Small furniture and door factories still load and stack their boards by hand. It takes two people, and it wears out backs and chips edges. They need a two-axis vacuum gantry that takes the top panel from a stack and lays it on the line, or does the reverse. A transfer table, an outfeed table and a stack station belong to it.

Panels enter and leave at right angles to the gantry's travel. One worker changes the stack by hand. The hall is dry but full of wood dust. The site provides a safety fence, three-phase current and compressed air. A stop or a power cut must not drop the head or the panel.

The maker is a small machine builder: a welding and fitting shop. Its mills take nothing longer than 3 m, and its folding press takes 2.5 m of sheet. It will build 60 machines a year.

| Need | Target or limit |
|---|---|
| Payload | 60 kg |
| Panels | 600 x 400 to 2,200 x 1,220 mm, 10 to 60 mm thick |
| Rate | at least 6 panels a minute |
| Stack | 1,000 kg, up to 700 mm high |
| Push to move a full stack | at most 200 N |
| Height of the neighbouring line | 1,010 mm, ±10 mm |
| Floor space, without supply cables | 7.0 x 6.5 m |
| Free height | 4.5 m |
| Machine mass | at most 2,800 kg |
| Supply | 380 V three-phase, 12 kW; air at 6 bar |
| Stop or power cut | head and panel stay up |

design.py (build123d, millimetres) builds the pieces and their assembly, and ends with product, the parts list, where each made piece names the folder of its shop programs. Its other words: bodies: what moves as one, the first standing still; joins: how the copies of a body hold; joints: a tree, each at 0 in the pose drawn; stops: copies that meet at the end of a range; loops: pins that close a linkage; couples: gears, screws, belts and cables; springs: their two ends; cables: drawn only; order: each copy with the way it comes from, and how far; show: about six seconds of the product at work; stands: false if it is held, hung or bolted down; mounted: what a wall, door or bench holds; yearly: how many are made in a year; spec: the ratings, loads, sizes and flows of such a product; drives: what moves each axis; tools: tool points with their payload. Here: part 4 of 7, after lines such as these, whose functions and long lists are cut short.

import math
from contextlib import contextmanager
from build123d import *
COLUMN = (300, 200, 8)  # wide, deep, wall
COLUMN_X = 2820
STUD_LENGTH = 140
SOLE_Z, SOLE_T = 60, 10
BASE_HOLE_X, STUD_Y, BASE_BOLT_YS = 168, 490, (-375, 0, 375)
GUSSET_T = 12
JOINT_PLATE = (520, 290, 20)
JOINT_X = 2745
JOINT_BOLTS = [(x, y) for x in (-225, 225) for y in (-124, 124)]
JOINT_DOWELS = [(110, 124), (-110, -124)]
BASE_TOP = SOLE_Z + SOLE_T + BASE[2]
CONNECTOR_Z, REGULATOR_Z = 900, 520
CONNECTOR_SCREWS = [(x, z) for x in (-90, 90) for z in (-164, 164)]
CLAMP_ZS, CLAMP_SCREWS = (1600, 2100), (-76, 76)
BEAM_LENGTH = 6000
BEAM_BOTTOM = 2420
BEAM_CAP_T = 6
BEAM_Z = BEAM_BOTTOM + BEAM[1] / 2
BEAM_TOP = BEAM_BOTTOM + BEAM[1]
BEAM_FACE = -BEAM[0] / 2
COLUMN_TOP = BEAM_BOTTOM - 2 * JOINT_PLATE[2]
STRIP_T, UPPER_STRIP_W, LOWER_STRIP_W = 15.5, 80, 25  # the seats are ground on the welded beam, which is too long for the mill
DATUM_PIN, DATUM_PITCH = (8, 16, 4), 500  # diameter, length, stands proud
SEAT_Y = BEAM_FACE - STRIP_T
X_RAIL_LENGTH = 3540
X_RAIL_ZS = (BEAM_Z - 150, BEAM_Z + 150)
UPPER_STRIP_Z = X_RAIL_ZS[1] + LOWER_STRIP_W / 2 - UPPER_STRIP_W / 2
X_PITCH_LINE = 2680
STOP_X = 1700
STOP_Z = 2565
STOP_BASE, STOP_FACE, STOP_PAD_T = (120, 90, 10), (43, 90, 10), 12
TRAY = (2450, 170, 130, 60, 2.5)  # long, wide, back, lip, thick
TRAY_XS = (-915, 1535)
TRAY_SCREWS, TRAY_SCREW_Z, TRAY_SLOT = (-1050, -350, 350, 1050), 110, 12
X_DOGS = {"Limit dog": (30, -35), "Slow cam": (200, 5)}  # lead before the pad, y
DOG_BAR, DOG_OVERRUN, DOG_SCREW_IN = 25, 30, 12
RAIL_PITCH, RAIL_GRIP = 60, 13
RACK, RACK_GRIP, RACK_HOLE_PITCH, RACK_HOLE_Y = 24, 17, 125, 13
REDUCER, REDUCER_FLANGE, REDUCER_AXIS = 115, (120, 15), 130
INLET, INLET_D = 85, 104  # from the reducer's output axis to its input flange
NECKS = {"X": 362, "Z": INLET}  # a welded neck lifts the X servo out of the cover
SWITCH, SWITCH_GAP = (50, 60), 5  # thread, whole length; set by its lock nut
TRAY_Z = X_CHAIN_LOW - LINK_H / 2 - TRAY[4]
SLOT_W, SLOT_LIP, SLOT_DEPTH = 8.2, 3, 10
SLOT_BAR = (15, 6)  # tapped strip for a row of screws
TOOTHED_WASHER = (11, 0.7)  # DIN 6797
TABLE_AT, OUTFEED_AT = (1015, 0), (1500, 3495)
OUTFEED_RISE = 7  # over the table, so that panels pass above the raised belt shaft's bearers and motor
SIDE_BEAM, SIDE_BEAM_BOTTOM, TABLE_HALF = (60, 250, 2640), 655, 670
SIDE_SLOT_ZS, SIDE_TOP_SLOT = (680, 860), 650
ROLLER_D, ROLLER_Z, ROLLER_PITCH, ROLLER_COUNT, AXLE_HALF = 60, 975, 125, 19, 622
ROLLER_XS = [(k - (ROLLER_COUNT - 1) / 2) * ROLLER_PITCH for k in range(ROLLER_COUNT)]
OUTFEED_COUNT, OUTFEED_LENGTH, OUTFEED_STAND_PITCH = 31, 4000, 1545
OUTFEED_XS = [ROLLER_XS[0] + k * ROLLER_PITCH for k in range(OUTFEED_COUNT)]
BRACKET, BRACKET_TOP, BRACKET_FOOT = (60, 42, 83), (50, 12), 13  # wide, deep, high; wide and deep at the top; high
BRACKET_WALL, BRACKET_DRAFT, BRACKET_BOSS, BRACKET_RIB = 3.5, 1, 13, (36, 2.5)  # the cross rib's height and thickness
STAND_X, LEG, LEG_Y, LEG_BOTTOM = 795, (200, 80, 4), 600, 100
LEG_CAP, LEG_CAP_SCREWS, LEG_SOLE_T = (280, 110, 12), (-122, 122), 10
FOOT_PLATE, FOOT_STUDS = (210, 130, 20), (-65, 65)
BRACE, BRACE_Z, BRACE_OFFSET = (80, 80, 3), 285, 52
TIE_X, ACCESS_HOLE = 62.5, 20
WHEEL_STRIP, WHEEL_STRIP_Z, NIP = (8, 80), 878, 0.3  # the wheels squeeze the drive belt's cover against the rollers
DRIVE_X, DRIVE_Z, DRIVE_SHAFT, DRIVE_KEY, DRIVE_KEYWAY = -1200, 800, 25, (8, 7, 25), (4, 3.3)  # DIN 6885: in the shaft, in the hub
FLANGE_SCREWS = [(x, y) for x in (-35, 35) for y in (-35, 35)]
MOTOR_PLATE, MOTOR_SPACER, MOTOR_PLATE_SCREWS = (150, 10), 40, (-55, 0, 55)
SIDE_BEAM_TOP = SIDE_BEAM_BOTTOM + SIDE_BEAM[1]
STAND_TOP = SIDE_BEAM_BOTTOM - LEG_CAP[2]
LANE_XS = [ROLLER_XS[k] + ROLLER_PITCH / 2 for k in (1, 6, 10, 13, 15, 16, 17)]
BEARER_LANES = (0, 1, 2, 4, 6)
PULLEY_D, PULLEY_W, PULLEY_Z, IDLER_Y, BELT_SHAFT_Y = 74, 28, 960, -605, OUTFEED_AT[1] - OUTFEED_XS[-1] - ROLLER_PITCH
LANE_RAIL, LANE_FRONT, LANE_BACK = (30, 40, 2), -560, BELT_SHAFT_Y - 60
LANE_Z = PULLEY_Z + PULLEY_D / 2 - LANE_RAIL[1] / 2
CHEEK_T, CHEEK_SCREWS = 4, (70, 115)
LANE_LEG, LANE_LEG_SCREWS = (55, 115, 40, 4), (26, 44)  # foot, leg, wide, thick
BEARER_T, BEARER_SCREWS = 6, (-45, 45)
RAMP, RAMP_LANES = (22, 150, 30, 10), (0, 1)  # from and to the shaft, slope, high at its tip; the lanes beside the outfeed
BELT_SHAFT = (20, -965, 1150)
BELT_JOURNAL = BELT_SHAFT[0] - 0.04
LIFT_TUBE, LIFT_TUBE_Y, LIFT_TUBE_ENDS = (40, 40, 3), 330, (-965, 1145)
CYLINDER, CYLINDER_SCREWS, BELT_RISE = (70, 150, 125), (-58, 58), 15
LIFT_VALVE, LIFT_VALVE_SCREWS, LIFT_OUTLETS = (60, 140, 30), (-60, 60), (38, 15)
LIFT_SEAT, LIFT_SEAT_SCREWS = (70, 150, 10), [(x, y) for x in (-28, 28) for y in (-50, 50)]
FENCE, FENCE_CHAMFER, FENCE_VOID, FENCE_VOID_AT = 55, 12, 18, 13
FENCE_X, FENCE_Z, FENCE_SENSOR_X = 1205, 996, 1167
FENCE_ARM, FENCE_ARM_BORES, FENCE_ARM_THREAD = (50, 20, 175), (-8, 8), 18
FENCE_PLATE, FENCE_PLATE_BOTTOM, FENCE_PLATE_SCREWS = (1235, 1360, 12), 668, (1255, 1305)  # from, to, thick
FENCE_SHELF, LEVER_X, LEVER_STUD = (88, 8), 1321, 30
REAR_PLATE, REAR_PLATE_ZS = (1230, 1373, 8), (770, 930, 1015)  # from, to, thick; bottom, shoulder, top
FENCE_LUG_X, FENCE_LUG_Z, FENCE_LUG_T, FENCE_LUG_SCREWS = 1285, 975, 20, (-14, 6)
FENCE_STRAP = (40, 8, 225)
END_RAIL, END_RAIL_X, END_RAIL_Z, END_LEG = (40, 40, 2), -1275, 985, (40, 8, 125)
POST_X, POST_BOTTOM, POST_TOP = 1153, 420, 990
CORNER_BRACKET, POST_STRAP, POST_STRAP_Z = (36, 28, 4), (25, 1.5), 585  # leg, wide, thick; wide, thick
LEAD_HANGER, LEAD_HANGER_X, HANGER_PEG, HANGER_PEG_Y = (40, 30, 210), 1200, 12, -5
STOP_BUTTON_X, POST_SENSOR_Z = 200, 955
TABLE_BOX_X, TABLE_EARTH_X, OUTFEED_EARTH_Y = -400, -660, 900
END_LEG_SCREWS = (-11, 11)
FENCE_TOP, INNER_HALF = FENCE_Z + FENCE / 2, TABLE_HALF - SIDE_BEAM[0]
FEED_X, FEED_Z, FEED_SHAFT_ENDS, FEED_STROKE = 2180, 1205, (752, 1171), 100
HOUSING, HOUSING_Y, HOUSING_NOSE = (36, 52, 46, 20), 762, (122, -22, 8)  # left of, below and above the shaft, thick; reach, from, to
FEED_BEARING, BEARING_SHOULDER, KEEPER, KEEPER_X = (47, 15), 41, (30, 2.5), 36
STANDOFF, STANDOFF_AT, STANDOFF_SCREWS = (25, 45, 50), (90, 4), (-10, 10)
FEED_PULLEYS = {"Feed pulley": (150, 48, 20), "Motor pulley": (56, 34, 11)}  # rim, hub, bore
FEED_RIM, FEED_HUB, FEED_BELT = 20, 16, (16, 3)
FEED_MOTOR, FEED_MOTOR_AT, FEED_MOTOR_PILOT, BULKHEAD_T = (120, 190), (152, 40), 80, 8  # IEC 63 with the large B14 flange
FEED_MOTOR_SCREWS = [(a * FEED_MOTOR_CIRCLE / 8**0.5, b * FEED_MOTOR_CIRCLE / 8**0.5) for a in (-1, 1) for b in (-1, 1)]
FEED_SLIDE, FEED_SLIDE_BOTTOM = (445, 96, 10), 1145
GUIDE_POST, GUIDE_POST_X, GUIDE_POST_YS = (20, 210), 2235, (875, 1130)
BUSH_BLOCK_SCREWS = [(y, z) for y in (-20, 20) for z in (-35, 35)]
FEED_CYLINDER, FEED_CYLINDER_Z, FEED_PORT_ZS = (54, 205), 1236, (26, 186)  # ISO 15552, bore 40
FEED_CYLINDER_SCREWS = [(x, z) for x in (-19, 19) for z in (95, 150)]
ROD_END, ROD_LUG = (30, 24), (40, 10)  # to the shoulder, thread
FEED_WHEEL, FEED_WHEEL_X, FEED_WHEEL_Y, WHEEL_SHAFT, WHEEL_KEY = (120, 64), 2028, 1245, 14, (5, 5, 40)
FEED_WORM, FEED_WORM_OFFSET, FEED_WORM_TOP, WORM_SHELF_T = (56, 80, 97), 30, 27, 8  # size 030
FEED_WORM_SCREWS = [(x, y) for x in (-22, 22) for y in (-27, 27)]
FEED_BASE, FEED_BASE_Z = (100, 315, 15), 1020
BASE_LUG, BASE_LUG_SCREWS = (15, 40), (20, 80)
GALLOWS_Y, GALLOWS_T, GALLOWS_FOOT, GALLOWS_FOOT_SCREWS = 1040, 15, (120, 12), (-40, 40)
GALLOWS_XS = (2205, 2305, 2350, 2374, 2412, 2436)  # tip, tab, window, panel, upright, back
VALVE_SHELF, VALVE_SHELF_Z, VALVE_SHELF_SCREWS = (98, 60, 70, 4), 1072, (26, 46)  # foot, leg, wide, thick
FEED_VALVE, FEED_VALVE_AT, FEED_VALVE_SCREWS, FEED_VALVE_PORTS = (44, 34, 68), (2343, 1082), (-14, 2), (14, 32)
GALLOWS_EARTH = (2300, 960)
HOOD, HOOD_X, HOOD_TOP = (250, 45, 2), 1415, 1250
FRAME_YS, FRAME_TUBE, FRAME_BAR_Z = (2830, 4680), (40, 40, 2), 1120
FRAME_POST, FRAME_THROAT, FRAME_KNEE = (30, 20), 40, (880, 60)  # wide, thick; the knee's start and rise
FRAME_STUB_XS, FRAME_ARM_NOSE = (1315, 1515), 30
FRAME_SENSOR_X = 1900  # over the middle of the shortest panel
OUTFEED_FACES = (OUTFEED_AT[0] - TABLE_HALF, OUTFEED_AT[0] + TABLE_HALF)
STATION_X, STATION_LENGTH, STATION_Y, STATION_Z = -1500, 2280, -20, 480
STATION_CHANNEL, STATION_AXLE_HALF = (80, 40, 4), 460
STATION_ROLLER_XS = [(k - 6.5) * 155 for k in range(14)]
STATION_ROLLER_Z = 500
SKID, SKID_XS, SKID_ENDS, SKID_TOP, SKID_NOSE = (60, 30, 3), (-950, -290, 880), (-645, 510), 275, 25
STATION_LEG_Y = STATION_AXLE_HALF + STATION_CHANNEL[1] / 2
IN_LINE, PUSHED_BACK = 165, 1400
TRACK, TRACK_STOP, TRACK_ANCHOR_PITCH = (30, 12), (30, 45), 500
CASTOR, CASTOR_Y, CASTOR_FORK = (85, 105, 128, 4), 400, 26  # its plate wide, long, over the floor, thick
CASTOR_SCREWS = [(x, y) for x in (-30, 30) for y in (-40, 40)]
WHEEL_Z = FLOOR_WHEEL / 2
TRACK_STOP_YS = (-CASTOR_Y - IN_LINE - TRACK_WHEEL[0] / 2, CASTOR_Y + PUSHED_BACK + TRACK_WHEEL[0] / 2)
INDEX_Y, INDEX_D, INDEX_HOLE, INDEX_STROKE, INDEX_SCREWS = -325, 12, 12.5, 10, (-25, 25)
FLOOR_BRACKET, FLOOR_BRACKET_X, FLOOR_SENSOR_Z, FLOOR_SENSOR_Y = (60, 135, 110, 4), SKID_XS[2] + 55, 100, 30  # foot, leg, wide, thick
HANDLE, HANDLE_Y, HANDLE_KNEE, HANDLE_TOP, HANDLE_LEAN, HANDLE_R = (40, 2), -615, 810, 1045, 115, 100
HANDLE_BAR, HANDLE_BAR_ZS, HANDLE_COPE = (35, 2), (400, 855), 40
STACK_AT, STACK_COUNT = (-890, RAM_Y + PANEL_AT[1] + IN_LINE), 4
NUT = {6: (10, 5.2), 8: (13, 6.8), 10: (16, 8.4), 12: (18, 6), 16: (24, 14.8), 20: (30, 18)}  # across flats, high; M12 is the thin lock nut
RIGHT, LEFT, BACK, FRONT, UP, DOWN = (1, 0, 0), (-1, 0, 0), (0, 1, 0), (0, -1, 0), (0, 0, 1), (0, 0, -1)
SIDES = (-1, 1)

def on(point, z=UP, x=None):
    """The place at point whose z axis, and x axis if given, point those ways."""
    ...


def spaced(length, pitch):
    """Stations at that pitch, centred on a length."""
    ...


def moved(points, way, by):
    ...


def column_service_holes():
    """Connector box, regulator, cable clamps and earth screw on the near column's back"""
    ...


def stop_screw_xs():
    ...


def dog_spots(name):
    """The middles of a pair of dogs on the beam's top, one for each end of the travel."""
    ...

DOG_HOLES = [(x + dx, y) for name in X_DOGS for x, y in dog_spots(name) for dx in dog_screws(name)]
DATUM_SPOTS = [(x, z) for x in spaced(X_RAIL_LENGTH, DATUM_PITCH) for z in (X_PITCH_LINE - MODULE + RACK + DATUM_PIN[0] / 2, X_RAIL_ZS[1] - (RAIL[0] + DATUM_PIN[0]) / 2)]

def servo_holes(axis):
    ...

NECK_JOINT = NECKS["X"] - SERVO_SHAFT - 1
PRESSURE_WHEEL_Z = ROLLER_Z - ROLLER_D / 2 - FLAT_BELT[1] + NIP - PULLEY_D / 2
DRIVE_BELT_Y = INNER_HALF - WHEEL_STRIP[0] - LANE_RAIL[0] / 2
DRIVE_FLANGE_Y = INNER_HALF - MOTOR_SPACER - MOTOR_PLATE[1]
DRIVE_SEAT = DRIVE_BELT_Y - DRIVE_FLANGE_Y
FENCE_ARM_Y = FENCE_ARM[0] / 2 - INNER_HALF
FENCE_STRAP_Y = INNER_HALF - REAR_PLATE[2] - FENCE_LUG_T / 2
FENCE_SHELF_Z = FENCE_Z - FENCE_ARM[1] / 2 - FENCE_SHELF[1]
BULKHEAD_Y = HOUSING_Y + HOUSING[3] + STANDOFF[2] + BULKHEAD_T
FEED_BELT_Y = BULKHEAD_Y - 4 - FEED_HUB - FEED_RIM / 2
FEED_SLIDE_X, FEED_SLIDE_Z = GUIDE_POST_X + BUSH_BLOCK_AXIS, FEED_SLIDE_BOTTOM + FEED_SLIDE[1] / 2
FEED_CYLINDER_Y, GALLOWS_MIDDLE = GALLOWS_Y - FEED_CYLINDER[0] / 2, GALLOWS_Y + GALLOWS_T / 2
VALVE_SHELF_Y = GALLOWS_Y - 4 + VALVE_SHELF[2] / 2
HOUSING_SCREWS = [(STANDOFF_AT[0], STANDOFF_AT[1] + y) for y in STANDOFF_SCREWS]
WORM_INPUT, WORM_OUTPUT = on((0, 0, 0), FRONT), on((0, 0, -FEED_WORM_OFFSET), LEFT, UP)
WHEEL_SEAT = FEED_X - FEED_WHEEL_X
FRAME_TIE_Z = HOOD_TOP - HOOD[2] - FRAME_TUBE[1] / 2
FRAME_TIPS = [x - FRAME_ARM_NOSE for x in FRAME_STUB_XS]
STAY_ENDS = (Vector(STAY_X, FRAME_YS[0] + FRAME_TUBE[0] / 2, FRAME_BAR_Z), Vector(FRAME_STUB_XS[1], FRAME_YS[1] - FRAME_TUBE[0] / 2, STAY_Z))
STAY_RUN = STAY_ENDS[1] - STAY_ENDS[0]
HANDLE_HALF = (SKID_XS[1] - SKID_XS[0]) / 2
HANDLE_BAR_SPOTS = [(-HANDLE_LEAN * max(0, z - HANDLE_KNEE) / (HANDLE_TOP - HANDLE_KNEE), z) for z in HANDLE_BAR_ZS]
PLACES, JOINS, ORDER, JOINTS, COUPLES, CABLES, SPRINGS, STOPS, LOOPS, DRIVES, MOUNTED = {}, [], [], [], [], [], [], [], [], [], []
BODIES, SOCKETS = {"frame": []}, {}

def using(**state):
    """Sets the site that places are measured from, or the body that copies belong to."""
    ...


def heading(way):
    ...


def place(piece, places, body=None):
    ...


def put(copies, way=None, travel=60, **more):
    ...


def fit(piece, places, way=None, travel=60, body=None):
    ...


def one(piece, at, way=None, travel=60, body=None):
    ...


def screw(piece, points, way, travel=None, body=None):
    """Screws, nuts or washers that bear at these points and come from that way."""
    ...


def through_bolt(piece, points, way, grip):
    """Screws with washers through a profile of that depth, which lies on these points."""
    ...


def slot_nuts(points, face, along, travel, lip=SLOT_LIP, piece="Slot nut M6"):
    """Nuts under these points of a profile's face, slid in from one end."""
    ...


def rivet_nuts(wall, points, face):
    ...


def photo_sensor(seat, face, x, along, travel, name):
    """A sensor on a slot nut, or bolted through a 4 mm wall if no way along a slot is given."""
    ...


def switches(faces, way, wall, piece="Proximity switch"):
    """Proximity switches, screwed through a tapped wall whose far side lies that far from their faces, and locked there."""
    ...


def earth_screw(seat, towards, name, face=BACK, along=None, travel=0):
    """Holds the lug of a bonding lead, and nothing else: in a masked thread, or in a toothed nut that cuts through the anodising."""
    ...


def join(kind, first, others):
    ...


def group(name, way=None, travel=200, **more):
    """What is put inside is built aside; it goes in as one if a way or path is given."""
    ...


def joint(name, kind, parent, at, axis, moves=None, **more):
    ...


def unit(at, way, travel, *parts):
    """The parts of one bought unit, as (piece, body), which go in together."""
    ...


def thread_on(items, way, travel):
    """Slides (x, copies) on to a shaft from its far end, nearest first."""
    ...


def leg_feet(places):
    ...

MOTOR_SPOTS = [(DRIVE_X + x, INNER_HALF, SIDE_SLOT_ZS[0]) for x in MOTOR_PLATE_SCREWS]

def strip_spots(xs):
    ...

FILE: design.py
def roller_table(name, top, beam, bar, length, xs, stands, ties=(), floor=0):
    """Welded stands and two side beams. Toothed nuts and washers bond the frame as one."""
    for n, x in enumerate(stands):
        s = math.copysign(1, x)
        studs = [(x + dx, t * LEG_Y) for dx in FOOT_STUDS for t in SIDES]
        sole_z = LEG_BOTTOM - LEG_SOLE_T
        leg_feet([on((x, t * LEG_Y, floor), UP, (t, 0, 0)) for t in SIDES])
        screw("Stud M20x120", [(*p, floor + 121) for p in studs], UP)
        nuts = screw("Nut M20", [(*p, sole_z - NUT[20][1]) for p in studs], UP)
        with group(f"{name} stand {n + 1}", UP):
            legs = [one("Leg", Pos(x, -LEG_Y, 0))]
            bars = fit(top, [on((x, 0, STAND_TOP - BRACE[1] / 2), BACK, LEFT)], BACK) + fit("Brace", [on((x + s * BRACE_OFFSET, 0, BRACE_Z), BACK, LEFT)], BACK)
            legs += fit("Leg", [on((x, LEG_Y, 0), UP, LEFT)], BACK)
            soles = fit("Leg sole", [Pos(x, t * LEG_Y, sole_z) for t in SIDES], DOWN)
            caps = fit("Leg cap", [on((x, t * LEG_Y, STAND_TOP), UP, (t, 0, 0)) for t in SIDES], UP)
            for k, leg in enumerate(legs):
                join("weld", leg, [*bars, soles[k], caps[k]])
                join("rests", soles[k], nuts[k::2])
    cap_spots = {s: [(x + dx, s * SIDE_TOP_SLOT, SIDE_BEAM_BOTTOM) for x in (*stands, *ties) for dx in LEG_CAP_SCREWS] for s in SIDES}
    for s in SIDES:
        with group(f"{name} side {s}", path=[heading((0, 0, 20)), heading((-300, 0, 0)), heading((0, 0, 500))]):
            one(beam, on(((length - SIDE_BEAM[2]) / 2, s * (TABLE_HALF - SIDE_BEAM[0] / 2), SIDE_BEAM_BOTTOM + SIDE_BEAM[1] / 2), (s, 0, 0), (0, s, 0)))
            one(bar, on((0, s * SIDE_TOP_SLOT, SIDE_BEAM_TOP - SLOT_LIP - SLOT_BAR[1] / 2), RIGHT), RIGHT, length)
            slot_nuts(cap_spots[s], DOWN, RIGHT, length, piece="Earth nut M6")
            if s > 0:
                slot_nuts(strip_spots(xs) + MOTOR_SPOTS, FRONT, LEFT, length)
    for x in ties:
        with group(f"{name} tie", DOWN):
            tie = one("Tie beam", on((x, 0, STAND_TOP - BRACE[1] / 2), BACK, LEFT))
            join("weld", tie, fit("Leg cap", [on((x, t * LEG_Y, STAND_TOP), UP, (t, 0, 0)) for t in SIDES], UP))
    under_caps = moved(cap_spots[-1] + cap_spots[1], DOWN, LEG_CAP[2])
    screw("Toothed washer M6", under_caps, DOWN)
    screw("Cap screw M6x20", moved(under_caps, DOWN, TOOTHED_WASHER[1]), DOWN)


def roller_drive(name, strip, xs):
    """Geared motor, pulley and a row of pressure wheels inside one side beam"""
    drive = joint(f"{name} rollers", "hinge", "frame", (DRIVE_X, DRIVE_BELT_Y, DRIVE_Z), BACK)
    flange = on((DRIVE_X, DRIVE_FLANGE_Y, DRIVE_Z), BACK)
    with group(f"{name} drive", UP, 400):
        plate = one("Motor plate", flange)
        join("weld", plate, fit("Motor spacer", [on((DRIVE_X, INNER_HALF - MOTOR_SPACER / 2, SIDE_SLOT_ZS[0]), RIGHT)], BACK))
        motor = unit(flange, FRONT, 60, ("Roller gearmotor", None), ("Roller gearmotor shaft", drive))
        screw("Sunk screw M8x20", [(DRIVE_X + x, DRIVE_FLANGE_Y + MOTOR_PLATE[1], DRIVE_Z + z) for x, z in FLANGE_SCREWS], BACK)
        one("Drive key", flange, RIGHT, 20, drive)
        pulley = one("Drive pulley", flange * Pos(0, 0, DRIVE_SEAT), BACK, body=drive)
        screw("Set screw M8x20", [(DRIVE_X + DRIVE_SHAFT / 2 - DRIVE_KEYWAY[0] + DRIVE_KEY[1] + 20, DRIVE_BELT_Y, DRIVE_Z)], RIGHT, body=drive)
    through_bolt("Cap screw M6x60", MOTOR_SPOTS, FRONT, MOTOR_SPACER + MOTOR_PLATE[1])
    DRIVES.append({"joint": drive, "by": motor, "rated": 40, "peak": 80, "speed": 840})
    centres = [(x, DRIVE_BELT_Y, PRESSURE_WHEEL_Z) for x in xs]
    bodies = [joint(f"{name} pressure wheel {k + 1}", "hinge", "frame", centre, BACK) for k, centre in enumerate(centres)]
    with group(f"{name} pressure wheels", UP):
        one(strip, on((0, INNER_HALF - WHEEL_STRIP[0] / 2, WHEEL_STRIP_Z), RIGHT))
        screw("Sunk screw M8x50", [(x, INNER_HALF, PRESSURE_WHEEL_Z) for x in xs], BACK)
        wheels = [place("Pressure wheel", [on(centre, BACK)], body)[0] for centre, body in zip(centres, bodies)]
        put(place("Pressure wheel hub", [on(centre, BACK) for centre in centres]) + wheels, FRONT)
        screw("Nut M8", moved(centres, FRONT, LANE_RAIL[0] / 2), FRONT)
    screw("Sunk screw M6x16", moved(strip_spots(xs), FRONT, WHEEL_STRIP[0]), FRONT)
    return drive, pulley, list(zip(bodies, wheels))


def rollers(name, belt, xs, drive, pulley, wheels):
    feet = [(x, s * SIDE_TOP_SLOT, SIDE_BEAM_TOP + BRACKET_FOOT - 0.18) for s in SIDES for x in xs]
    fit("Roller bracket", [on((x, s * AXLE_HALF, SIDE_BEAM_TOP), (0, s, 0), (-s, 0, 0)) for s in SIDES for x in xs], UP)
    screw("Bright screw M6x25", feet, UP)
    axes = [on((x, 0, ROLLER_Z), BACK) for x in xs]
    names = [joint(f"{name} roller {k + 1}", "hinge", "frame", (x, 0, ROLLER_Z), BACK) for k, x in enumerate(xs)]
    shells = [place("Roller", [axis], body)[0] for axis, body in zip(axes, names)]
    put(place("Roller axle", axes) + shells, UP, 90)
    for s in SIDES:
        screw("Bright screw M6x12", [(x, s * (AXLE_HALF + BRACKET_WALL), ROLLER_Z) for x in xs], (0, s, 0))
    belt = put(place(belt, [on((0, DRIVE_BELT_Y, 0), FRONT)]), in_place="wound")[0]
    # The rollers lie on the belt's back, so they turn against the pulley.
    COUPLES.extend({"follows": body, "drive": drive, "between": [shell, pulley], "belt": belt, "crossed": True} for body, shell in zip(names, shells))
    COUPLES.extend({"follows": body, "drive": drive, "between": [wheel, pulley], "belt": belt} for body, wheel in wheels)


CYLINDER_SPOTS = [(s * STAND_X, t * LIFT_TUBE_Y) for s in SIDES for t in SIDES]


def belt_lanes():
    """Seven belt lanes on a frame that a cylinder at each corner raises between the rollers, mostly"""
    lift = joint("belt lift", "slide", "frame", (0, 0, STAND_TOP), UP, range=[0, BELT_RISE])
    seats = [on((x, y, STAND_TOP), UP, (-math.copysign(1, x), 0, 0)) for x, y in CYLINDER_SPOTS]
    cylinders, pistons = place("Lift cylinder", seats), place("Lift piston", seats, lift)
    put(cylinders + pistons, UP)
    screw("Cap screw M10x16", [(x, y + dy, STAND_TOP - BRACE[2]) for x, y in CYLINDER_SPOTS for dy in CYLINDER_SCREWS], DOWN, 100)
    valve_spots = [(TIE_X, y, STAND_TOP) for y in LIFT_VALVE_SCREWS]
    rivet_nuts("Tie beam-1", valve_spots, UP)
    one("Lift valve", Pos(TIE_X, 0, STAND_TOP), UP)
    screw("Cap screw M6x20", moved(valve_spots, UP, 6), UP, 60)
    # One valve works all four, of 1,178 N each; a 60 kg panel over the pulleys asks 760 N of a rear one. The rating is that of the set
    DRIVES.append({"joint": lift, "by": [cylinders[0], pistons[0]], "rated": 4700, "peak": 4700, "speed": 100})
    seat_z = STAND_TOP + CYLINDER[2] + 10
    tube_z = seat_z + LIFT_SEAT[2] + LIFT_TUBE[1] / 2
    top = tube_z + 1.5 * LIFT_TUBE[1]
    with using(body=lift):
        with group("lift frame", UP):
            across = [one("Lift cross tube", on((-STAND_X, 0, tube_z), BACK, LEFT))]
            along = fit("Lift tube", [on((0, s * LIFT_TUBE_Y, tube_z + LIFT_TUBE[1]), RIGHT) for s in SIDES], UP)
            across += fit("Lift cross tube", [on((STAND_X, 0, tube_z), BACK, LEFT)], DOWN)
            plates = fit("Lift seat", [Pos(x, y, seat_z) for x, y in CYLINDER_SPOTS], DOWN)
            for k, tube in enumerate(across):
                join("weld", tube, along + plates[2 * k : 2 * k + 2])
        screw("Cap screw M6x16", [(x + dx, y + dy, seat_z + LIFT_SEAT[2]) for x, y in CYLINDER_SPOTS for dx, dy in LIFT_SEAT_SCREWS], UP)
        side, idlers = LANE_RAIL[0] / 2, []
        feet = {s: [(x + side + dx, s * LIFT_TUBE_Y, top) for x in LANE_XS for dx in LANE_LEG_SCREWS] for s in SIDES}
        for s, tube in zip(SIDES, along):
            rivet_nuts(tube, feet[s], UP)
        for k, x in enumerate(LANE_XS):
            idler = joint(f"idler {k + 1}", "hinge", lift, (x, IDLER_Y, PULLEY_Z), RIGHT)
            bolts = [(x, IDLER_Y + y, LANE_Z) for y in CHEEK_SCREWS]
            with group(f"lane {k + 1}", UP):
                rail = one("Lane rail", on((x, 0, LANE_Z), BACK, LEFT))
                join("weld", rail, fit("Lane leg", [Pos(x + side, s * LIFT_TUBE_Y, top) for s in SIDES], RIGHT))
                if k in BEARER_LANES:
                    join("weld", rail, fit("Ramp bearer" if k in RAMP_LANES else "Shaft bearer", [on((x + side, BELT_SHAFT_Y, PULLEY_Z), RIGHT)], RIGHT))
                fit("Rail sleeve", [on(p, RIGHT) for p in bolts], FRONT, CHEEK_SCREWS[1])
                one("Idler cheek", on((x - side - CHEEK_T, IDLER_Y, PULLEY_Z), RIGHT), LEFT)
                screw("Button screw M6x45", moved(bolts, LEFT, side + CHEEK_T), LEFT)
                screw("Button screw M8x45", [(x - side - CHEEK_T, IDLER_Y, PULLEY_Z)], LEFT)
                idlers.append((idler, unit(on((x, IDLER_Y, PULLEY_Z), RIGHT), RIGHT, 60, ("Idler hub", lift), ("Idler", idler))[1]))
                one("Idler cheek", on((x + side, IDLER_Y, PULLEY_Z), RIGHT), RIGHT)
                screw("Nut M6", moved(bolts, RIGHT, side + CHEEK_T), RIGHT)
                screw("Nut M8", [(x + side + CHEEK_T, IDLER_Y, PULLEY_Z)], RIGHT)
        screw("Cap screw M6x20", moved(feet[-1] + feet[1], UP, LANE_LEG[3]), UP)
    return lift, idlers


def cross_belts(lift, idlers):
    """One shaft behind the rollers drives all seven belts"""
    side = LANE_RAIL[0] / 2
    with using(body=lift):
        line = lambda x: on((x, BELT_SHAFT_Y, PULLEY_Z), RIGHT)
        drive = joint("cross belts", "hinge", lift, (0, BELT_SHAFT_Y, PULLEY_Z), RIGHT)
        faces = [LANE_XS[k] + side + BEARER_T for k in BEARER_LANES]
        with group("belt shaft", UP):
            shaft = one("Belt shaft", line(0), body=drive)
            pulleys = place("Belt pulley", [line(x) for x in LANE_XS], drive)
            bearings = [place("Flange bearing", [line(x)]) + place("Flange bearing ring", [line(x + 14)], drive) for x in faces[:-1]]
            motor = place("Belt gearmotor", [line(faces[-1] + 30)]) + place("Belt gearmotor hub", [line(faces[-1] + 30)], drive)
            thread_on([*zip(LANE_XS, ([pulley] for pulley in pulleys)), *zip(faces, (*bearings, motor))], RIGHT, BELT_SHAFT[2] - BELT_SHAFT[1])
            screw("Set screw M8x20", [(x, BELT_SHAFT_Y + BELT_SHAFT[0] / 2 + 19.98, PULLEY_Z) for x in LANE_XS], BACK, 35, drive)
            join("clamp", shaft, [ring for _, ring in (*bearings, motor)])
        screw("Cap screw M10x20", [(x + 14, BELT_SHAFT_Y + y, PULLEY_Z) for x in faces for y in BEARER_SCREWS], RIGHT)
        belts = put(place("Cross belt", [on((x, (IDLER_Y + BELT_SHAFT_Y) / 2, PULLEY_Z), RIGHT) for x in LANE_XS]), in_place="wound")
    COUPLES.extend({"follows": body, "drive": drive, "between": [idler, pulley], "belt": belt} for (body, idler), pulley, belt in zip(idlers, pulleys, belts))
    DRIVES.append({"joint": drive, "by": motor, "rated": 20, "peak": 40, "speed": 560})


def fence():
    """A lever clamps its near arm, and a strap holds its far end."""
    near = [(x, -INNER_HALF, z) for x in FENCE_PLATE_SCREWS for z in SIDE_SLOT_ZS]
    far = [(x, INNER_HALF, SIDE_SLOT_ZS[1]) for x in FENCE_PLATE_SCREWS]
    photo_sensor((FENCE_SENSOR_X, -INNER_HALF, SIDE_SLOT_ZS[1]), BACK, LEFT, RIGHT, 170, "fence")
    slot_nuts(near, BACK, RIGHT, 150)
    slot_nuts(far, FRONT, RIGHT, 150)
    with group("fence bracket", BACK):
        plate = one("Fence plate", on((0, FENCE_PLATE[2] - INNER_HALF, 0), FRONT))
        join("weld", plate, fit("Fence shelf", [Pos(LEVER_X, FENCE_ARM_Y, FENCE_SHELF_Z)], UP))
    screw("Cap screw M6x20", moved(near, BACK, FENCE_PLATE[2]), BACK)
    one("Rear fence plate", on((0, INNER_HALF, 0), FRONT), FRONT)
    screw("Cap screw M6x16", moved(far, FRONT, REAR_PLATE[2]), FRONT)
    lug = (FENCE_LUG_X, INNER_HALF - REAR_PLATE[2], FENCE_LUG_Z)
    one("Fence lug", on(lug, FRONT), FRONT)
    screw("Bright screw M8x30", moved([lug], FRONT, FENCE_LUG_T), FRONT)
    with group("fence", UP):
        one("Fence", on((FENCE_X, 0, FENCE_Z), BACK, LEFT))
        one("Fence arm", on((FENCE_X + FENCE / 2, FENCE_ARM_Y, FENCE_Z), RIGHT), RIGHT)
        screw("Sunk screw M6x70", [(FENCE_X - FENCE / 2, FENCE_ARM_Y + y, FENCE_Z) for y in FENCE_ARM_BORES], LEFT)
        one("Fence strap", on((FENCE_X, FENCE_STRAP_Y, FENCE_TOP + FENCE_STRAP[1] / 2), RIGHT), UP)
        screw("Cap screw M6x70", [(FENCE_X, FENCE_STRAP_Y, FENCE_TOP + FENCE_STRAP[1])], UP)
        screw("Nut M6", [(FENCE_X, FENCE_STRAP_Y, FENCE_TOP - FENCE)], DOWN)
    screw("Cap screw M6x20", [(FENCE_LUG_X + x, FENCE_STRAP_Y, FENCE_TOP + FENCE_STRAP[1]) for x in FENCE_LUG_SCREWS], UP)
    screw("Clamp lever", [(LEVER_X, FENCE_ARM_Y, FENCE_Z + FENCE_ARM[1] / 2)], UP)


def table_fittings():
    """Fence, end rail, sensor post and stop button. The rollers slow to 6 m/min before a panel meets the fence."""
    inner = INNER_HALF
    hanger_spots, hanger_at = [(LEAD_HANGER_X, inner, z) for z in SIDE_SLOT_ZS], (LEAD_HANGER_X, inner - LEAD_HANGER[1] / 2, sum(SIDE_SLOT_ZS) / 2)
    slot_nuts(hanger_spots, FRONT, RIGHT, 150)
    fence()
    with group("lead hanger", FRONT):
        hanger = one("Lead hanger", Pos(*hanger_at))
        join("press", hanger, screw("Dowel 12x120", moved([hanger_at], BACK, HANGER_PEG_Y), RIGHT))
    through_bolt("Bright screw M6x40", hanger_spots, FRONT, LEAD_HANGER[1])

    leg_spots = {s: [(END_RAIL_X + x, s * inner, SIDE_SLOT_ZS[1]) for x in END_LEG_SCREWS] for s in SIDES}
    for s in SIDES:
        slot_nuts(leg_spots[s], (0, -s, 0), LEFT, 100)
    with group("end rail", UP):
        rail = one("End rail", on((END_RAIL_X, 0, END_RAIL_Z), BACK, LEFT))
        join("weld", rail, fit("End rail leg", [Pos(END_RAIL_X, s * (inner - END_LEG[1] / 2), END_RAIL_Z - END_RAIL[1] / 2) for s in SIDES], DOWN))
    for s in SIDES:
        screw("Cap screw M6x16", moved(leg_spots[s], (0, -s, 0), END_LEG[1]), (0, -s, 0))

    post_y, wall = -TABLE_HALF - 20, CORNER_BRACKET[2]
    on_face, button = [(POST_X + s * 40, -TABLE_HALF, z) for s, z in zip(SIDES, SIDE_SLOT_ZS)], (STOP_BUTTON_X, -TABLE_HALF, SIDE_SLOT_ZS[1])
    slot_nuts([button], FRONT, RIGHT, SIDE_BEAM[2] / 2)
    slot_nuts(on_face, FRONT, RIGHT, 250)
    with group("sensor post", FRONT):
        post = one("Sensor post", Pos(POST_X, post_y, 0))
        for s, z in zip(SIDES, SIDE_SLOT_ZS):
            out, seat = (s, 0, 0), (POST_X + s * 20, post_y, z)
            slot_nuts([seat], out, UP, POST_TOP - POST_BOTTOM)
            one("Corner bracket", on((seat[0], -TABLE_HALF, z), FRONT, out), out)
            screw("Cap screw M6x12", moved([seat], out, wall), out)
        photo_sensor((POST_X - 20, post_y, POST_SENSOR_Z), LEFT, FRONT, UP, 50, "post")
        join("press", post, fit("Profile cap", [Pos(POST_X, post_y, POST_BOTTOM)], DOWN))
    screw("Cap screw M6x12", moved(on_face, FRONT, wall), FRONT)
    join("tie", post, put(place("Post strap", [Pos(POST_X, post_y, POST_STRAP_Z)]), in_place="tied"))
    unit(on(button, FRONT, LEFT), FRONT, 30, ("Stop button", None), ("Stop button head", None))

    box = on((TABLE_BOX_X, TABLE_HALF, sum(SIDE_SLOT_ZS) / 2), BACK, UP)
    ears = [tuple((box * Pos(*p)).position) for p in CONNECTOR_SCREWS]
    earth_screw((TABLE_EARTH_X, TABLE_HALF, SIDE_SLOT_ZS[1]), RIGHT, "table", BACK, LEFT, SIDE_BEAM[2] / 2)
    slot_nuts(ears, BACK, RIGHT, SIDE_BEAM[2])
    one("Connector box", box, BACK, 150)
    screw("Button screw M6x12", moved(ears, BACK, 4), BACK)


def feed_head():
    """Motor, flat belt, shaft, worm reducer and wheel on a welded slide. The belt slips before the wheel marks a jammed panel."""
    at = lambda y, x=0, z=0: (FEED_X + x, y, FEED_Z + z)
    wheel = joint("feed wheel", "hinge", "feed head", (FEED_WHEEL_X, FEED_WHEEL_Y, FEED_Z - FEED_WORM_OFFSET), RIGHT)
    slow = joint("feed shaft", "hinge", "feed head", at(HOUSING_Y + FEED_BEARING[1] / 2), BACK)
    fast = joint("feed rotor", "hinge", "feed head", at(BULKHEAD_Y, *FEED_MOTOR_AT), BACK)
    slide = one("Feed slide", on((FEED_SLIDE_X, BULKHEAD_Y, FEED_SLIDE_Z), RIGHT))
    flange, worm = on(at(BULKHEAD_Y, *FEED_MOTOR_AT), FRONT), Pos(*at(FEED_WHEEL_Y))
    bulkhead = one("Feed bulkhead", flange, FRONT)
    lug = one("Rod lug", Pos(GUIDE_POST_X, FEED_CYLINDER_Y, FEED_CYLINDER_Z - ROD_END[0] - ROD_LUG[1]), LEFT)
    join("weld", slide, [bulkhead, lug, one("Worm shelf", worm * Pos(0, 0, FEED_WORM_TOP), LEFT)])
    join("weld", bulkhead, fit("Feed standoff", [on(at(BULKHEAD_Y - BULKHEAD_T, *STANDOFF_AT), FRONT)], FRONT))
    fit("Bush block", [Pos(GUIDE_POST_X, y, FEED_SLIDE_Z) for y in GUIDE_POST_YS], LEFT)
    screw("Button screw M6x20", [(FEED_SLIDE_X + FEED_SLIDE[2], post + y, FEED_SLIDE_Z + z) for post in GUIDE_POST_YS for y, z in BUSH_BLOCK_SCREWS], RIGHT)
    gears = unit(worm, DOWN, 100, ("Feed reducer", None), ("Feed reducer input", slow), ("Feed reducer output", wheel))
    screw("Cap screw M6x20", [at(FEED_WHEEL_Y + y, x, FEED_WORM_TOP + WORM_SHELF_T) for x, y in FEED_WORM_SCREWS], UP)
    one("Wheel key", worm * WORM_OUTPUT, UP, 20, wheel)
    join("clamp", gears[2], fit("Feed wheel", [worm * WORM_OUTPUT * Pos(0, 0, WHEEL_SEAT)], LEFT, 80, wheel))
    hub = (FEED_RIM + FEED_HUB) / 2
    with group("feed motor", path=[[0, 60, 0], [200, 0, 0]]):
        motor = unit(flange, None, 0, ("Feed motor", None), ("Feed rotor", fast))
        small = one("Motor pulley", on(at(FEED_BELT_Y, *FEED_MOTOR_AT), BACK), FRONT, body=fast)
        screw("Set screw M6x10", moved([at(FEED_BELT_Y + hub, *FEED_MOTOR_AT)], RIGHT, FEED_PULLEYS["Motor pulley"][2] / 2 + 9.99), RIGHT, body=fast)
    screw("Cap screw M6x16", [at(BULKHEAD_Y - BULKHEAD_T, FEED_MOTOR_AT[0] + x, FEED_MOTOR_AT[1] + z) for x, z in FEED_MOTOR_SCREWS], FRONT)
    with using(body=slow):
        coupling = one("Feed coupling", on(at(FEED_SHAFT_ENDS[1] + 1), BACK), FRONT)
        shaft = one("Feed shaft", on(at(FEED_SHAFT_ENDS[0]), BACK), FRONT)
        large = one("Feed pulley", on(at(FEED_BELT_Y), FRONT, UP), FRONT, 100)
        screw("Set screw M6x10", [at(FEED_BELT_Y - hub, 0, BELT_JOURNAL / 2 + 10)], UP, 20)
    with group("feed housing", FRONT, 60):
        housing = one("Feed housing", on(at(HOUSING_Y + HOUSING[3]), FRONT))
        outer, inner = unit(on(at(HOUSING_Y + FEED_BEARING[1] / 2), FRONT), FRONT, 30, ("Feed bearing", None), ("Feed bearing ring", slow))
        screw("Keeper washer", [at(HOUSING_Y, KEEPER_X)], FRONT)
        screw("Bright screw M10x20", [at(HOUSING_Y - KEEPER[1], KEEPER_X)], FRONT)
    screw("Bright screw M8x35", [at(HOUSING_Y, x, z) for x, z in HOUSING_SCREWS], FRONT)
    join("press", housing, [outer])
    join("clamp", shaft, [inner, coupling])
    join("clamp", gears[1], [coupling])
    belt = put(place("Feed belt", [on(at(FEED_BELT_Y), FRONT)]), in_place="wound")[0]
    COUPLES.append({"follows": slow, "drive": wheel, "ratio": 7.5, "between": gears[1:], "unit": True})
    COUPLES.append({"follows": fast, "drive": slow, "between": [small, large], "belt": belt})
    DRIVES.append({"joint": wheel, "by": motor, "rated": 18, "peak": 36, "speed": 420})


def feed_unit():
    """Draws each panel off the cross belts on to the outfeed."""
    face, back, base_top, lug_z = OUTFEED_FACES[1], GALLOWS_Y + GALLOWS_T, FEED_BASE_Z + FEED_BASE[2], FEED_BASE_Z - BASE_LUG[1] / 2
    spots = [(face, GALLOWS_MIDDLE + y, z + OUTFEED_RISE) for y in GALLOWS_FOOT_SCREWS for z in SIDE_SLOT_ZS]
    head = joint("feed head", "slide", "frame", (GUIDE_POST_X, GUIDE_POST_YS[0], FEED_SLIDE_Z), DOWN, range=[0, FEED_STROKE])
    slot_nuts(spots, RIGHT, BACK, OUTFEED_LENGTH)
    with group("feed unit", RIGHT, 500):
        gallows = one("Gallows", on((0, back, 0), FRONT))
        join("weld", gallows, fit("Gallows foot", [on((face, GALLOWS_MIDDLE, 0), RIGHT)], LEFT))
        with group("feed slide", LEFT, 300):
            with using(body=head):
                feed_head()
            cylinder = unit(Pos(GUIDE_POST_X, FEED_CYLINDER_Y, FEED_CYLINDER_Z), UP, 100, ("Feed cylinder", None), ("Feed piston", head))
            screw("Lock nut M12x1.25", [(GUIDE_POST_X, FEED_CYLINDER_Y, FEED_CYLINDER_Z - ROD_END[0] - ROD_LUG[1])], DOWN, 30, head)
            with group("guide posts", DOWN, 120):
                base = one("Feed base", Pos(GUIDE_POST_X, GUIDE_POST_YS[0], FEED_BASE_Z))
                join("weld", base, fit("Base lug", [on((GALLOWS_XS[0], back + BASE_LUG[0] / 2, lug_z), RIGHT)], DOWN))
                fit("Guide post", [Pos(GUIDE_POST_X, y, base_top) for y in GUIDE_POST_YS], UP)
                screw("Sunk screw M8x35", [(GUIDE_POST_X, y, FEED_BASE_Z) for y in GUIDE_POST_YS], DOWN)
        screw("Bright screw M8x30", [(GALLOWS_XS[0] + x, back + BASE_LUG[0], lug_z) for x in BASE_LUG_SCREWS], BACK)
        screw("Cap screw M6x25", [(GUIDE_POST_X + x, back, FEED_CYLINDER_Z + z) for x, z in FEED_CYLINDER_SCREWS], BACK)
        with group("feed valve", BACK, 100):
            one("Valve shelf", on((GALLOWS_XS[3], VALVE_SHELF_Y, VALVE_SHELF_Z), UP, LEFT))
            one("Feed valve", Pos(*FEED_VALVE_AT, VALVE_SHELF_Z + VALVE_SHELF[3]), UP)
            screw("Button screw M6x12", [(FEED_VALVE_AT[0] + x, FEED_VALVE_AT[1], VALVE_SHELF_Z) for x in FEED_VALVE_SCREWS], DOWN)
        screw("Sunk screw M6x80", [(GALLOWS_XS[5], GALLOWS_MIDDLE, VALVE_SHELF_Z + z) for z in VALVE_SHELF_SCREWS], RIGHT)
        nuts = [on((GALLOWS_XS[3] - VALVE_SHELF[3], GALLOWS_MIDDLE, VALVE_SHELF_Z + z), LEFT) for z in VALVE_SHELF_SCREWS]
        put(place("Nut M6", nuts), path=[[-20, 0, 0], [0, -60, 0], [300, 0, 0]])
        earth_screw((GALLOWS_EARTH[0], back, GALLOWS_EARTH[1]), DOWN, "gallows")
    screw("Cap screw M6x20", moved(spots, RIGHT, GALLOWS_FOOT[1]), RIGHT)
    DRIVES.append({"joint": head, "by": cylinder, "rated": 630, "peak": 630, "speed": 300})

def outfeed_frame():
    """A welded hood, 95 over the rollers. Its two arms reach in from the fence's side, since long panels overhang the other;
    the near one carries the outfeed's sensor."""
    (left, right), (near, far) = OUTFEED_FACES, FRAME_YS
    spots = [(right, y - (FRAME_TUBE[0] + FRAME_POST[1]) / 2, z) for y in FRAME_YS for z in SIDE_SLOT_ZS]
    sensor = (FRAME_SENSOR_X, near - FRAME_TUBE[0] / 2, FRAME_BAR_Z)
    earth_screw((left, OUTFEED_EARTH_Y, SIDE_SLOT_ZS[1]), DOWN, "outfeed", LEFT, BACK, OUTFEED_LENGTH)
    slot_nuts(spots, RIGHT, BACK, OUTFEED_LENGTH / 2 + 50)
    with group("outfeed frame", UP, 400):
        hood = one("Frame hood", on((HOOD_X - HOOD[0] / 2, (near + far) / 2, HOOD_TOP), DOWN))
        ties = fit("Frame tie", [on((HOOD_X, y, FRAME_TIE_Z), RIGHT) for y in FRAME_YS], DOWN)
        stubs = fit("Frame stub", [Pos(x, y, 0) for x, y in zip(FRAME_STUB_XS, FRAME_YS)], DOWN)
        arm, bridge = (one(piece, on((x, y, FRAME_BAR_Z), RIGHT), DOWN) for piece, x, y in zip(("Frame arm", "Frame bridge"), FRAME_TIPS, FRAME_YS))
        legs = fit("Frame post", [on((right, y - FRAME_TUBE[0] / 2, 0), FRONT) for y in FRAME_YS], FRONT)
        stay = one("Frame stay", on(STAY_ENDS[0], STAY_RUN, STAY_RUN.cross(Vector(BACK)).cross(STAY_RUN)), DOWN, 120)
        join("weld", hood, ties)
        for stub, tie, bar in zip(stubs, ties, (arm, bridge)):
            join("weld", stub, [tie, bar])
        join("weld", arm, [legs[0], stay])
        join("weld", bridge, legs[1:])
        join("weld", stay, stubs[1:])
        rivet_nuts(arm, [sensor], FRONT)
        one("Photo sensor", on(sensor, FRONT, LEFT), FRONT)
        screw("Cap screw M6x25", moved([sensor], FRONT, 12), FRONT)
    SOCKETS["outfeed"] = tuple((on(sensor, FRONT, LEFT) * Pos(0, -28, 6)).position)
    through_bolt("Cap screw M6x40", spots, RIGHT, FRAME_POST[0])


TABLE_SITE, OUTFEED_LEVEL = Pos(*TABLE_AT), Pos(0, 0, OUTFEED_RISE)
OUTFEED_SITE = OUTFEED_LEVEL * Pos(*OUTFEED_AT) * Rot(0, 0, -90)
with using(site=TABLE_SITE):
    roller_table("table", "Cross beam", "Side beam", "Bracket slot bar", SIDE_BEAM[2], ROLLER_XS, (-STAND_X, STAND_X), [TIE_X])
    table_drive = roller_drive("table", "Wheel strip", ROLLER_XS)
    lanes = belt_lanes()
    rollers("table", "Drive belt", ROLLER_XS, *table_drive)
    cross_belts(*lanes)
    table_fittings()
with using(site=OUTFEED_SITE):
    roller_table("outfeed", "Brace", "Outfeed beam", "Outfeed slot bar", OUTFEED_LENGTH, OUTFEED_XS, [k * OUTFEED_STAND_PITCH - STAND_X for k in range(3)], floor=-OUTFEED_RISE)
    rollers("outfeed", "Outfeed drive belt", OUTFEED_XS, *roller_drive("outfeed", "Outfeed wheel strip", OUTFEED_XS))
feed_unit()
with using(site=OUTFEED_LEVEL):
    outfeed_frame()


def station_track():
    """Guides the right-hand wheels, and has a stop at each end"""
    with group("track", UP):
        track = one("Track", on((SKID_XS[2], 0, TRACK[1] / 2), BACK, LEFT))
        stops = fit("Track stop", [Pos(SKID_XS[2], y + s * TRACK_STOP[0] / 2, TRACK[1]) for s, y in zip(SIDES, TRACK_STOP_YS)], UP)
        join("weld", track, stops)
    MOUNTED.append(track)
    return track, stops


def station_sensors():
    """On a bracket beside the track: the head may go down only while the station is in line"""
    leg_y, thick = -CASTOR_Y - IN_LINE, FLOOR_BRACKET[3]
    wall = FLOOR_BRACKET_X + thick - SKID_XS[2] - CASTOR_FORK - SWITCH_GAP
    MOUNTED.append(one("Floor bracket", Pos(FLOOR_BRACKET_X, leg_y + FLOOR_SENSOR_Y, 0), UP))
    switches([(FLOOR_BRACKET_X + thick - wall, leg_y, FLOOR_SENSOR_Z)], RIGHT, wall)
    SOCKETS["in line"] = (FLOOR_BRACKET_X + thick - wall + SWITCH[1], leg_y, FLOOR_SENSOR_Z)
    photo_sensor((FLOOR_BRACKET_X + thick, leg_y + 2 * FLOOR_SENSOR_Y, FLOOR_SENSOR_Z), RIGHT, BACK, None, 0, "stack")


def stack_station(track, stops):
    """Roller trolley. Pushed back, it takes a stack over its open end; pulled to its stops and pinned, it is in line with the cups.
    With a 1,000 kg stack its four ball-bearing wheels ask about 160 N of a hand."""
    wall, handle_x, wheels = STATION_CHANNEL[2], SKID_XS[0] + HANDLE_HALF, []
    with group("station frame", UP):
        channels = [one("Station channel", on((0, -STATION_AXLE_HALF, STATION_Z), RIGHT, UP))]
        legs = fit("Station leg", [Pos(x, -STATION_LEG_Y, 0) for x in SKID_XS], DOWN)
        skids = fit("Skid", [on((x, 0, SKID_TOP - SKID[1] / 2), BACK, LEFT) for x in SKID_XS], DOWN)
        legs += fit("Station leg", [Pos(x, STATION_LEG_Y, 0) for x in SKID_XS], UP)
        channels += fit("Station channel", [on((0, STATION_AXLE_HALF, STATION_Z), LEFT, UP)], UP)
        for k, leg in enumerate(legs):
            join("weld", leg, [skids[k % 3], channels[k // 3]])
        join("weld", one("Stack stop", on((STATION_LENGTH / 2, 0, STATION_Z - STATION_CHANNEL[0] / 2), RIGHT), RIGHT), channels)
        join("weld", one("Station end", on((-STATION_LENGTH / 2, 0, STATION_Z), LEFT), LEFT), channels)
        with group("handle", UP):
            handle = one("Handle", Pos(handle_x, HANDLE_Y, 0))
            lower, upper = place("Handle bar", [on((handle_x, HANDLE_Y + y, z), RIGHT, x) for (y, z), x in zip(HANDLE_BAR_SPOTS, (BACK, (0, HANDLE_TOP - HANDLE_KNEE, HANDLE_LEAN)))])
            join("weld", handle, put([upper], along=handle) + put([lower], DOWN, HANDLE_BAR_ZS[0]))
        join("weld", handle, skids[:2])
        for k, (skid, y) in enumerate((skid, s * CASTOR_Y) for skid in (2, 0) for s in SIDES):
            x, guided = SKID_XS[skid], skid == 2
            body = joint(f"station wheel {k + 1}", "hinge", "station", (x, y, WHEEL_Z), RIGHT)
            leg = one("Castor leg", Pos(x, y, 0), DOWN)
            join("weld", leg, [skids[skid], one("Castor plate" if k else "Index plate", Pos(x, y, CASTOR[2]), DOWN)])
            kind = "Track" if guided else "Floor"
            wheels.append(unit(Pos(x, y, 0), DOWN, 30, (f"{kind} castor", None), (f"{kind} wheel", body))[1])
            screw("Bright screw M8x16", [(x + dx, y + dy, CASTOR[2] - CASTOR[3]) for dx, dy in CASTOR_SCREWS], DOWN)
            if guided:
                COUPLES.append({"follows": body, "drive": "station", "between": [wheels[-1], track], "friction": True})
        for skid, nose in zip(skids, fit("Skid nose", [on((x, SKID_ENDS[0], SKID_TOP - SKID[1] / 2), BACK) for x in SKID_XS], FRONT)):
            join("press", skid, [nose])
        seat = (SKID_XS[2], INDEX_Y, SKID_TOP)
        ears = [(seat[0], INDEX_Y + y, SKID_TOP) for y in INDEX_SCREWS]
        rivet_nuts(skids[2], ears, UP)
        barrel, pin = unit(Pos(*seat), UP, SKID_TOP, ("Index bolt", None), ("Index pin", "index pin"))
        screw("Cap screw M6x20", moved(ears, UP, 6), UP)
    joint("index pin", "slide", "station", seat, DOWN, range=[0, INDEX_STROKE], after={"station": IN_LINE}, holds_by=[pin, barrel])
    STOPS.extend({"joint": "index pin", "at": at, "between": [pin, barrel]} for at in (0, INDEX_STROKE))
    STOPS.extend({"joint": "station", "at": at, "between": [wheel, stop]} for at, wheel, stop in zip((IN_LINE, -PUSHED_BACK), wheels, stops))
    axes = [on((x, 0, STATION_ROLLER_Z), BACK) for x in STATION_ROLLER_XS]
    names = [joint(f"station roller {k + 1}", "hinge", "station", (x, 0, STATION_ROLLER_Z), BACK) for k, x in enumerate(STATION_ROLLER_XS)]
    put(place("Station axle", axes) + [place("Station roller", [axis], body)[0] for axis, body in zip(axes, names)], UP)
    for s in SIDES:
        screw("Bright screw M6x12", [(x, s * (STATION_AXLE_HALF + wall), STATION_ROLLER_Z) for x in STATION_ROLLER_XS], (0, s, 0))


STATION_SITE = Pos(STATION_X, STATION_Y, 0)
with using(site=STATION_SITE):
    joint("station", "slide", "frame", (SKID_XS[2], 0, TRACK[1]), FRONT, range=[-PUSHED_BACK, IN_LINE], lifts_off=True)
    on_floor = station_track()
    with using(body="station"):
        stack_station(*on_floor)
    station_sensors()
STACK_SEAT = (*STACK_AT, STATION_ROLLER_Z + ROLLER_D / 2)
one("Panel stack", Pos(*STACK_SEAT), UP, body=joint("stack", "slide", "station", STACK_SEAT, UP, range=[0, 100], loose=True))


def column(piece):
    """One column about its own axis; the span lies towards -x."""
    studs = [(a * BASE_HOLE_X, b * STUD_Y) for a in SIDES for b in SIDES]
    bolts = [(a * BASE_HOLE_X, y) for a in SIDES for y in BASE_BOLT_YS]
    inset = 2 * COLUMN[2] + GUSSET_T / 2
    MOUNTED.extend(fit("Levelling pad", [on((x, y, 0), UP, (math.copysign(1, y), 0, 0)) for x, y in studs], UP))
    screw("Stud M20x140", [(*p, STUD_LENGTH + 1) for p in studs], UP)
    screw("Nut M20", [(*p, SOLE_Z - NUT[20][1]) for p in studs], UP, 110)
    with group(piece, UP):
        base = one("Base plate", Pos(0, 0, SOLE_Z + SOLE_T))
        tube = one(piece, Location(), UP)
        feet = fit("Foot gusset", [on((a * (COLUMN[0] / 2 - inset) - b * GUSSET_T / 2, b * COLUMN[1] / 2, BASE_TOP), (b, 0, 0), (0, b, 0)) for a in SIDES for b in SIDES], UP)
        top = one("Joint plate", Pos(JOINT_X - COLUMN_X, 0, COLUMN_TOP), UP)
        heads = fit("Head gusset", [on((-COLUMN[0] / 2, b * (COLUMN[1] / 2 - inset) + GUSSET_T / 2, COLUMN_TOP), FRONT, LEFT) for b in SIDES], LEFT)
        join("weld", tube, [base, top, *feet, *heads])
        join("weld", base, feet)
        join("weld", top, heads)
        one("Sole plate", Pos(0, 0, SOLE_Z), DOWN)
        screw("Hex screw M16x90", [(*p, SOLE_Z) for p in bolts], DOWN)
        screw("Nut M16", [(*p, BASE_TOP) for p in bolts], UP, 70)
    screw("Nut M20", [(*p, BASE_TOP) for p in studs], UP, 60)
    return top


def gantry_frame():
    with using(site=Pos(-COLUMN_X, 0, 0) * Rot(0, 0, 180)):
        tops = [column("Far column")]
    with using(site=Pos(COLUMN_X, 0, 0)):
        tops += [column("Near column")]
        back = COLUMN[1] / 2
        one("Connector box", on((0, back, CONNECTOR_Z), BACK, LEFT), BACK)
        one("Air regulator", on((0, back, REGULATOR_Z), BACK, LEFT), BACK)
        fit("Cable clamp", [on((0, back, z), BACK, LEFT) for z in CLAMP_ZS], BACK)
        screw("Cap screw M6x12", moved(column_service_holes()[:6], BACK, 4), BACK)
        screw("Cap screw M6x16", moved(column_service_holes()[6:-1], BACK, 8), BACK, 70)
        earth_screw(column_service_holes()[-1], UP, "column")
    with group("beam", UP):
        beam = one("Beam", on((0, 0, BEAM_Z), RIGHT))
        welded = [one("Beam cap", on((s * (BEAM_LENGTH / 2 - BEAM_CAP_T), 0, BEAM_Z), (s, 0, 0)), (s, 0, 0)) for s in SIDES]
        welded += fit("Joint plate", [on((s * JOINT_X, 0, BEAM_BOTTOM - JOINT_PLATE[2]), UP, (s, 0, 0)) for s in SIDES], DOWN)
        # The strips are packed level and welded from the middle out, side by side; the beam is stress-relieved and straightened to 0.4 mm.
        welded += fit("Upper strip", [on((0, BEAM_FACE - STRIP_T / 2, UPPER_STRIP_Z), RIGHT)], FRONT)
        welded += fit("Lower strip", [on((0, BEAM_FACE - STRIP_T / 2, X_RAIL_ZS[0]), RIGHT)], FRONT)
        join("weld", beam, welded)
    for s, top in zip(SIDES, tops):
        join("press", top, fit("Dowel 12x40", [Pos(s * (JOINT_X + x), s * y, COLUMN_TOP) for x, y in JOINT_DOWELS], UP))
    bolts = [(s * JOINT_X + x, y, BEAM_BOTTOM) for s in SIDES for x, y in JOINT_BOLTS]
    screw("Cap screw M16x60", bolts, UP)
    screw("Nut M16", moved(bolts, DOWN, 2 * JOINT_PLATE[2]), DOWN)

    join("press", "Upper strip-1", screw("Dowel 8x16", [(x, SEAT_Y + DATUM_PIN[1] - DATUM_PIN[2], z) for x, z in DATUM_SPOTS], FRONT))
    fit("X rail", [on((0, SEAT_Y, z), FRONT) for z in X_RAIL_ZS], FRONT)
    screw("Cap screw M6x25", [(x, SEAT_Y - RAIL_GRIP, z) for z in X_RAIL_ZS for x in spaced(X_RAIL_LENGTH, RAIL_PITCH)], FRONT, 40)
    one("X rack", X_RACK_SEAT, FRONT)
    screw("Bright screw M6x30", [(x, SEAT_Y - RACK_GRIP, X_PITCH_LINE + RACK_HOLE_Y) for x in spaced(X_RAIL_LENGTH, RACK_HOLE_PITCH)], FRONT, 40)
    fit("Cable tray", [on((x, -BEAM_FACE, TRAY_Z), UP, BACK) for x in TRAY_XS], BACK)
    screw("Button screw M6x12", [(x + dx, TRAY[4] - BEAM_FACE, TRAY_Z + TRAY_SCREW_Z) for x in TRAY_XS for dx in TRAY_SCREWS], BACK)
    for name in X_DOGS:
        fit(name, [on((x, y, BEAM_TOP + DOG_BAR / 2), RIGHT) for x, y in dog_spots(name)], UP)
    screw("Sunk screw M6x35", [(x, y, BEAM_TOP + DOG_BAR) for x, y in DOG_HOLES], UP)


def end_stops():
    for s, at in zip(SIDES, TRAVERSE):
        x, out = s * (STOP_X + STOP_PAD_T), (s, 0, 0)
        with group(f"end stop {s}", FRONT):
            base = one("Stop base", on((x, BEAM_FACE, STOP_Z), FRONT, out))
            face = one("Stop face", on((x, BEAM_FACE - STOP_BASE[2] - STOP_FACE[0] / 2, STOP_Z), out), FRONT)
            rib = one("Stop rib", on((x + s * STOP_FACE[2], BEAM_FACE - STOP_BASE[2], STOP_Z + s * STOP_FACE[2] / 2), (0, 0, -s), out), FRONT)
            join("weld", base, [face, rib])
            join("weld", face, [rib])
            buffer = one("Stop pad", on((x - s * STOP_PAD_T, BEAM_FACE - (STOP_BASE[2] + STOP_FACE[0] + 3) / 2, STOP_Z), out), (-s, 0, 0))
            join("glue", face, [buffer])
        STOPS.append({"joint": "traverse", "at": at, "between": [f"Striker-{1 + (s > 0)}", buffer]})
    screw("Bright screw M8x20", [(x, BEAM_FACE - STOP_BASE[2], STOP_Z + z) for x, z in stop_screw_xs()], FRONT)


def servo_neck(hub, fast):
    """Shaft, coupling and welded neck between a reducer and its servo."""
    shaft = one("Neck shaft", Location(), UP, body=fast)
    coupling = one("Neck coupling", Pos(0, 0, NECK_JOINT), UP, body=fast)
    join("clamp", shaft, [hub, coupling])
    with group("servo neck", UP, NECKS["X"]):
        tube = one("Neck tube", Location())
        join("weld", tube, [one("Neck foot", Pos(0, 0, INLET), DOWN), one("Neck flange", Pos(0, 0, NECKS["X"] - REDUCER_FLANGE[1]), UP)])
    for s in SIDES:
        seats = [Pos(x, y, INLET + REDUCER_FLANGE[1]) for x, y in servo_holes("Z") if x * s > 0]
        put(place("Cap screw M8x30", seats), path=[heading((0, 0, 35)), heading((100 * s, 0, 0))])
    return coupling
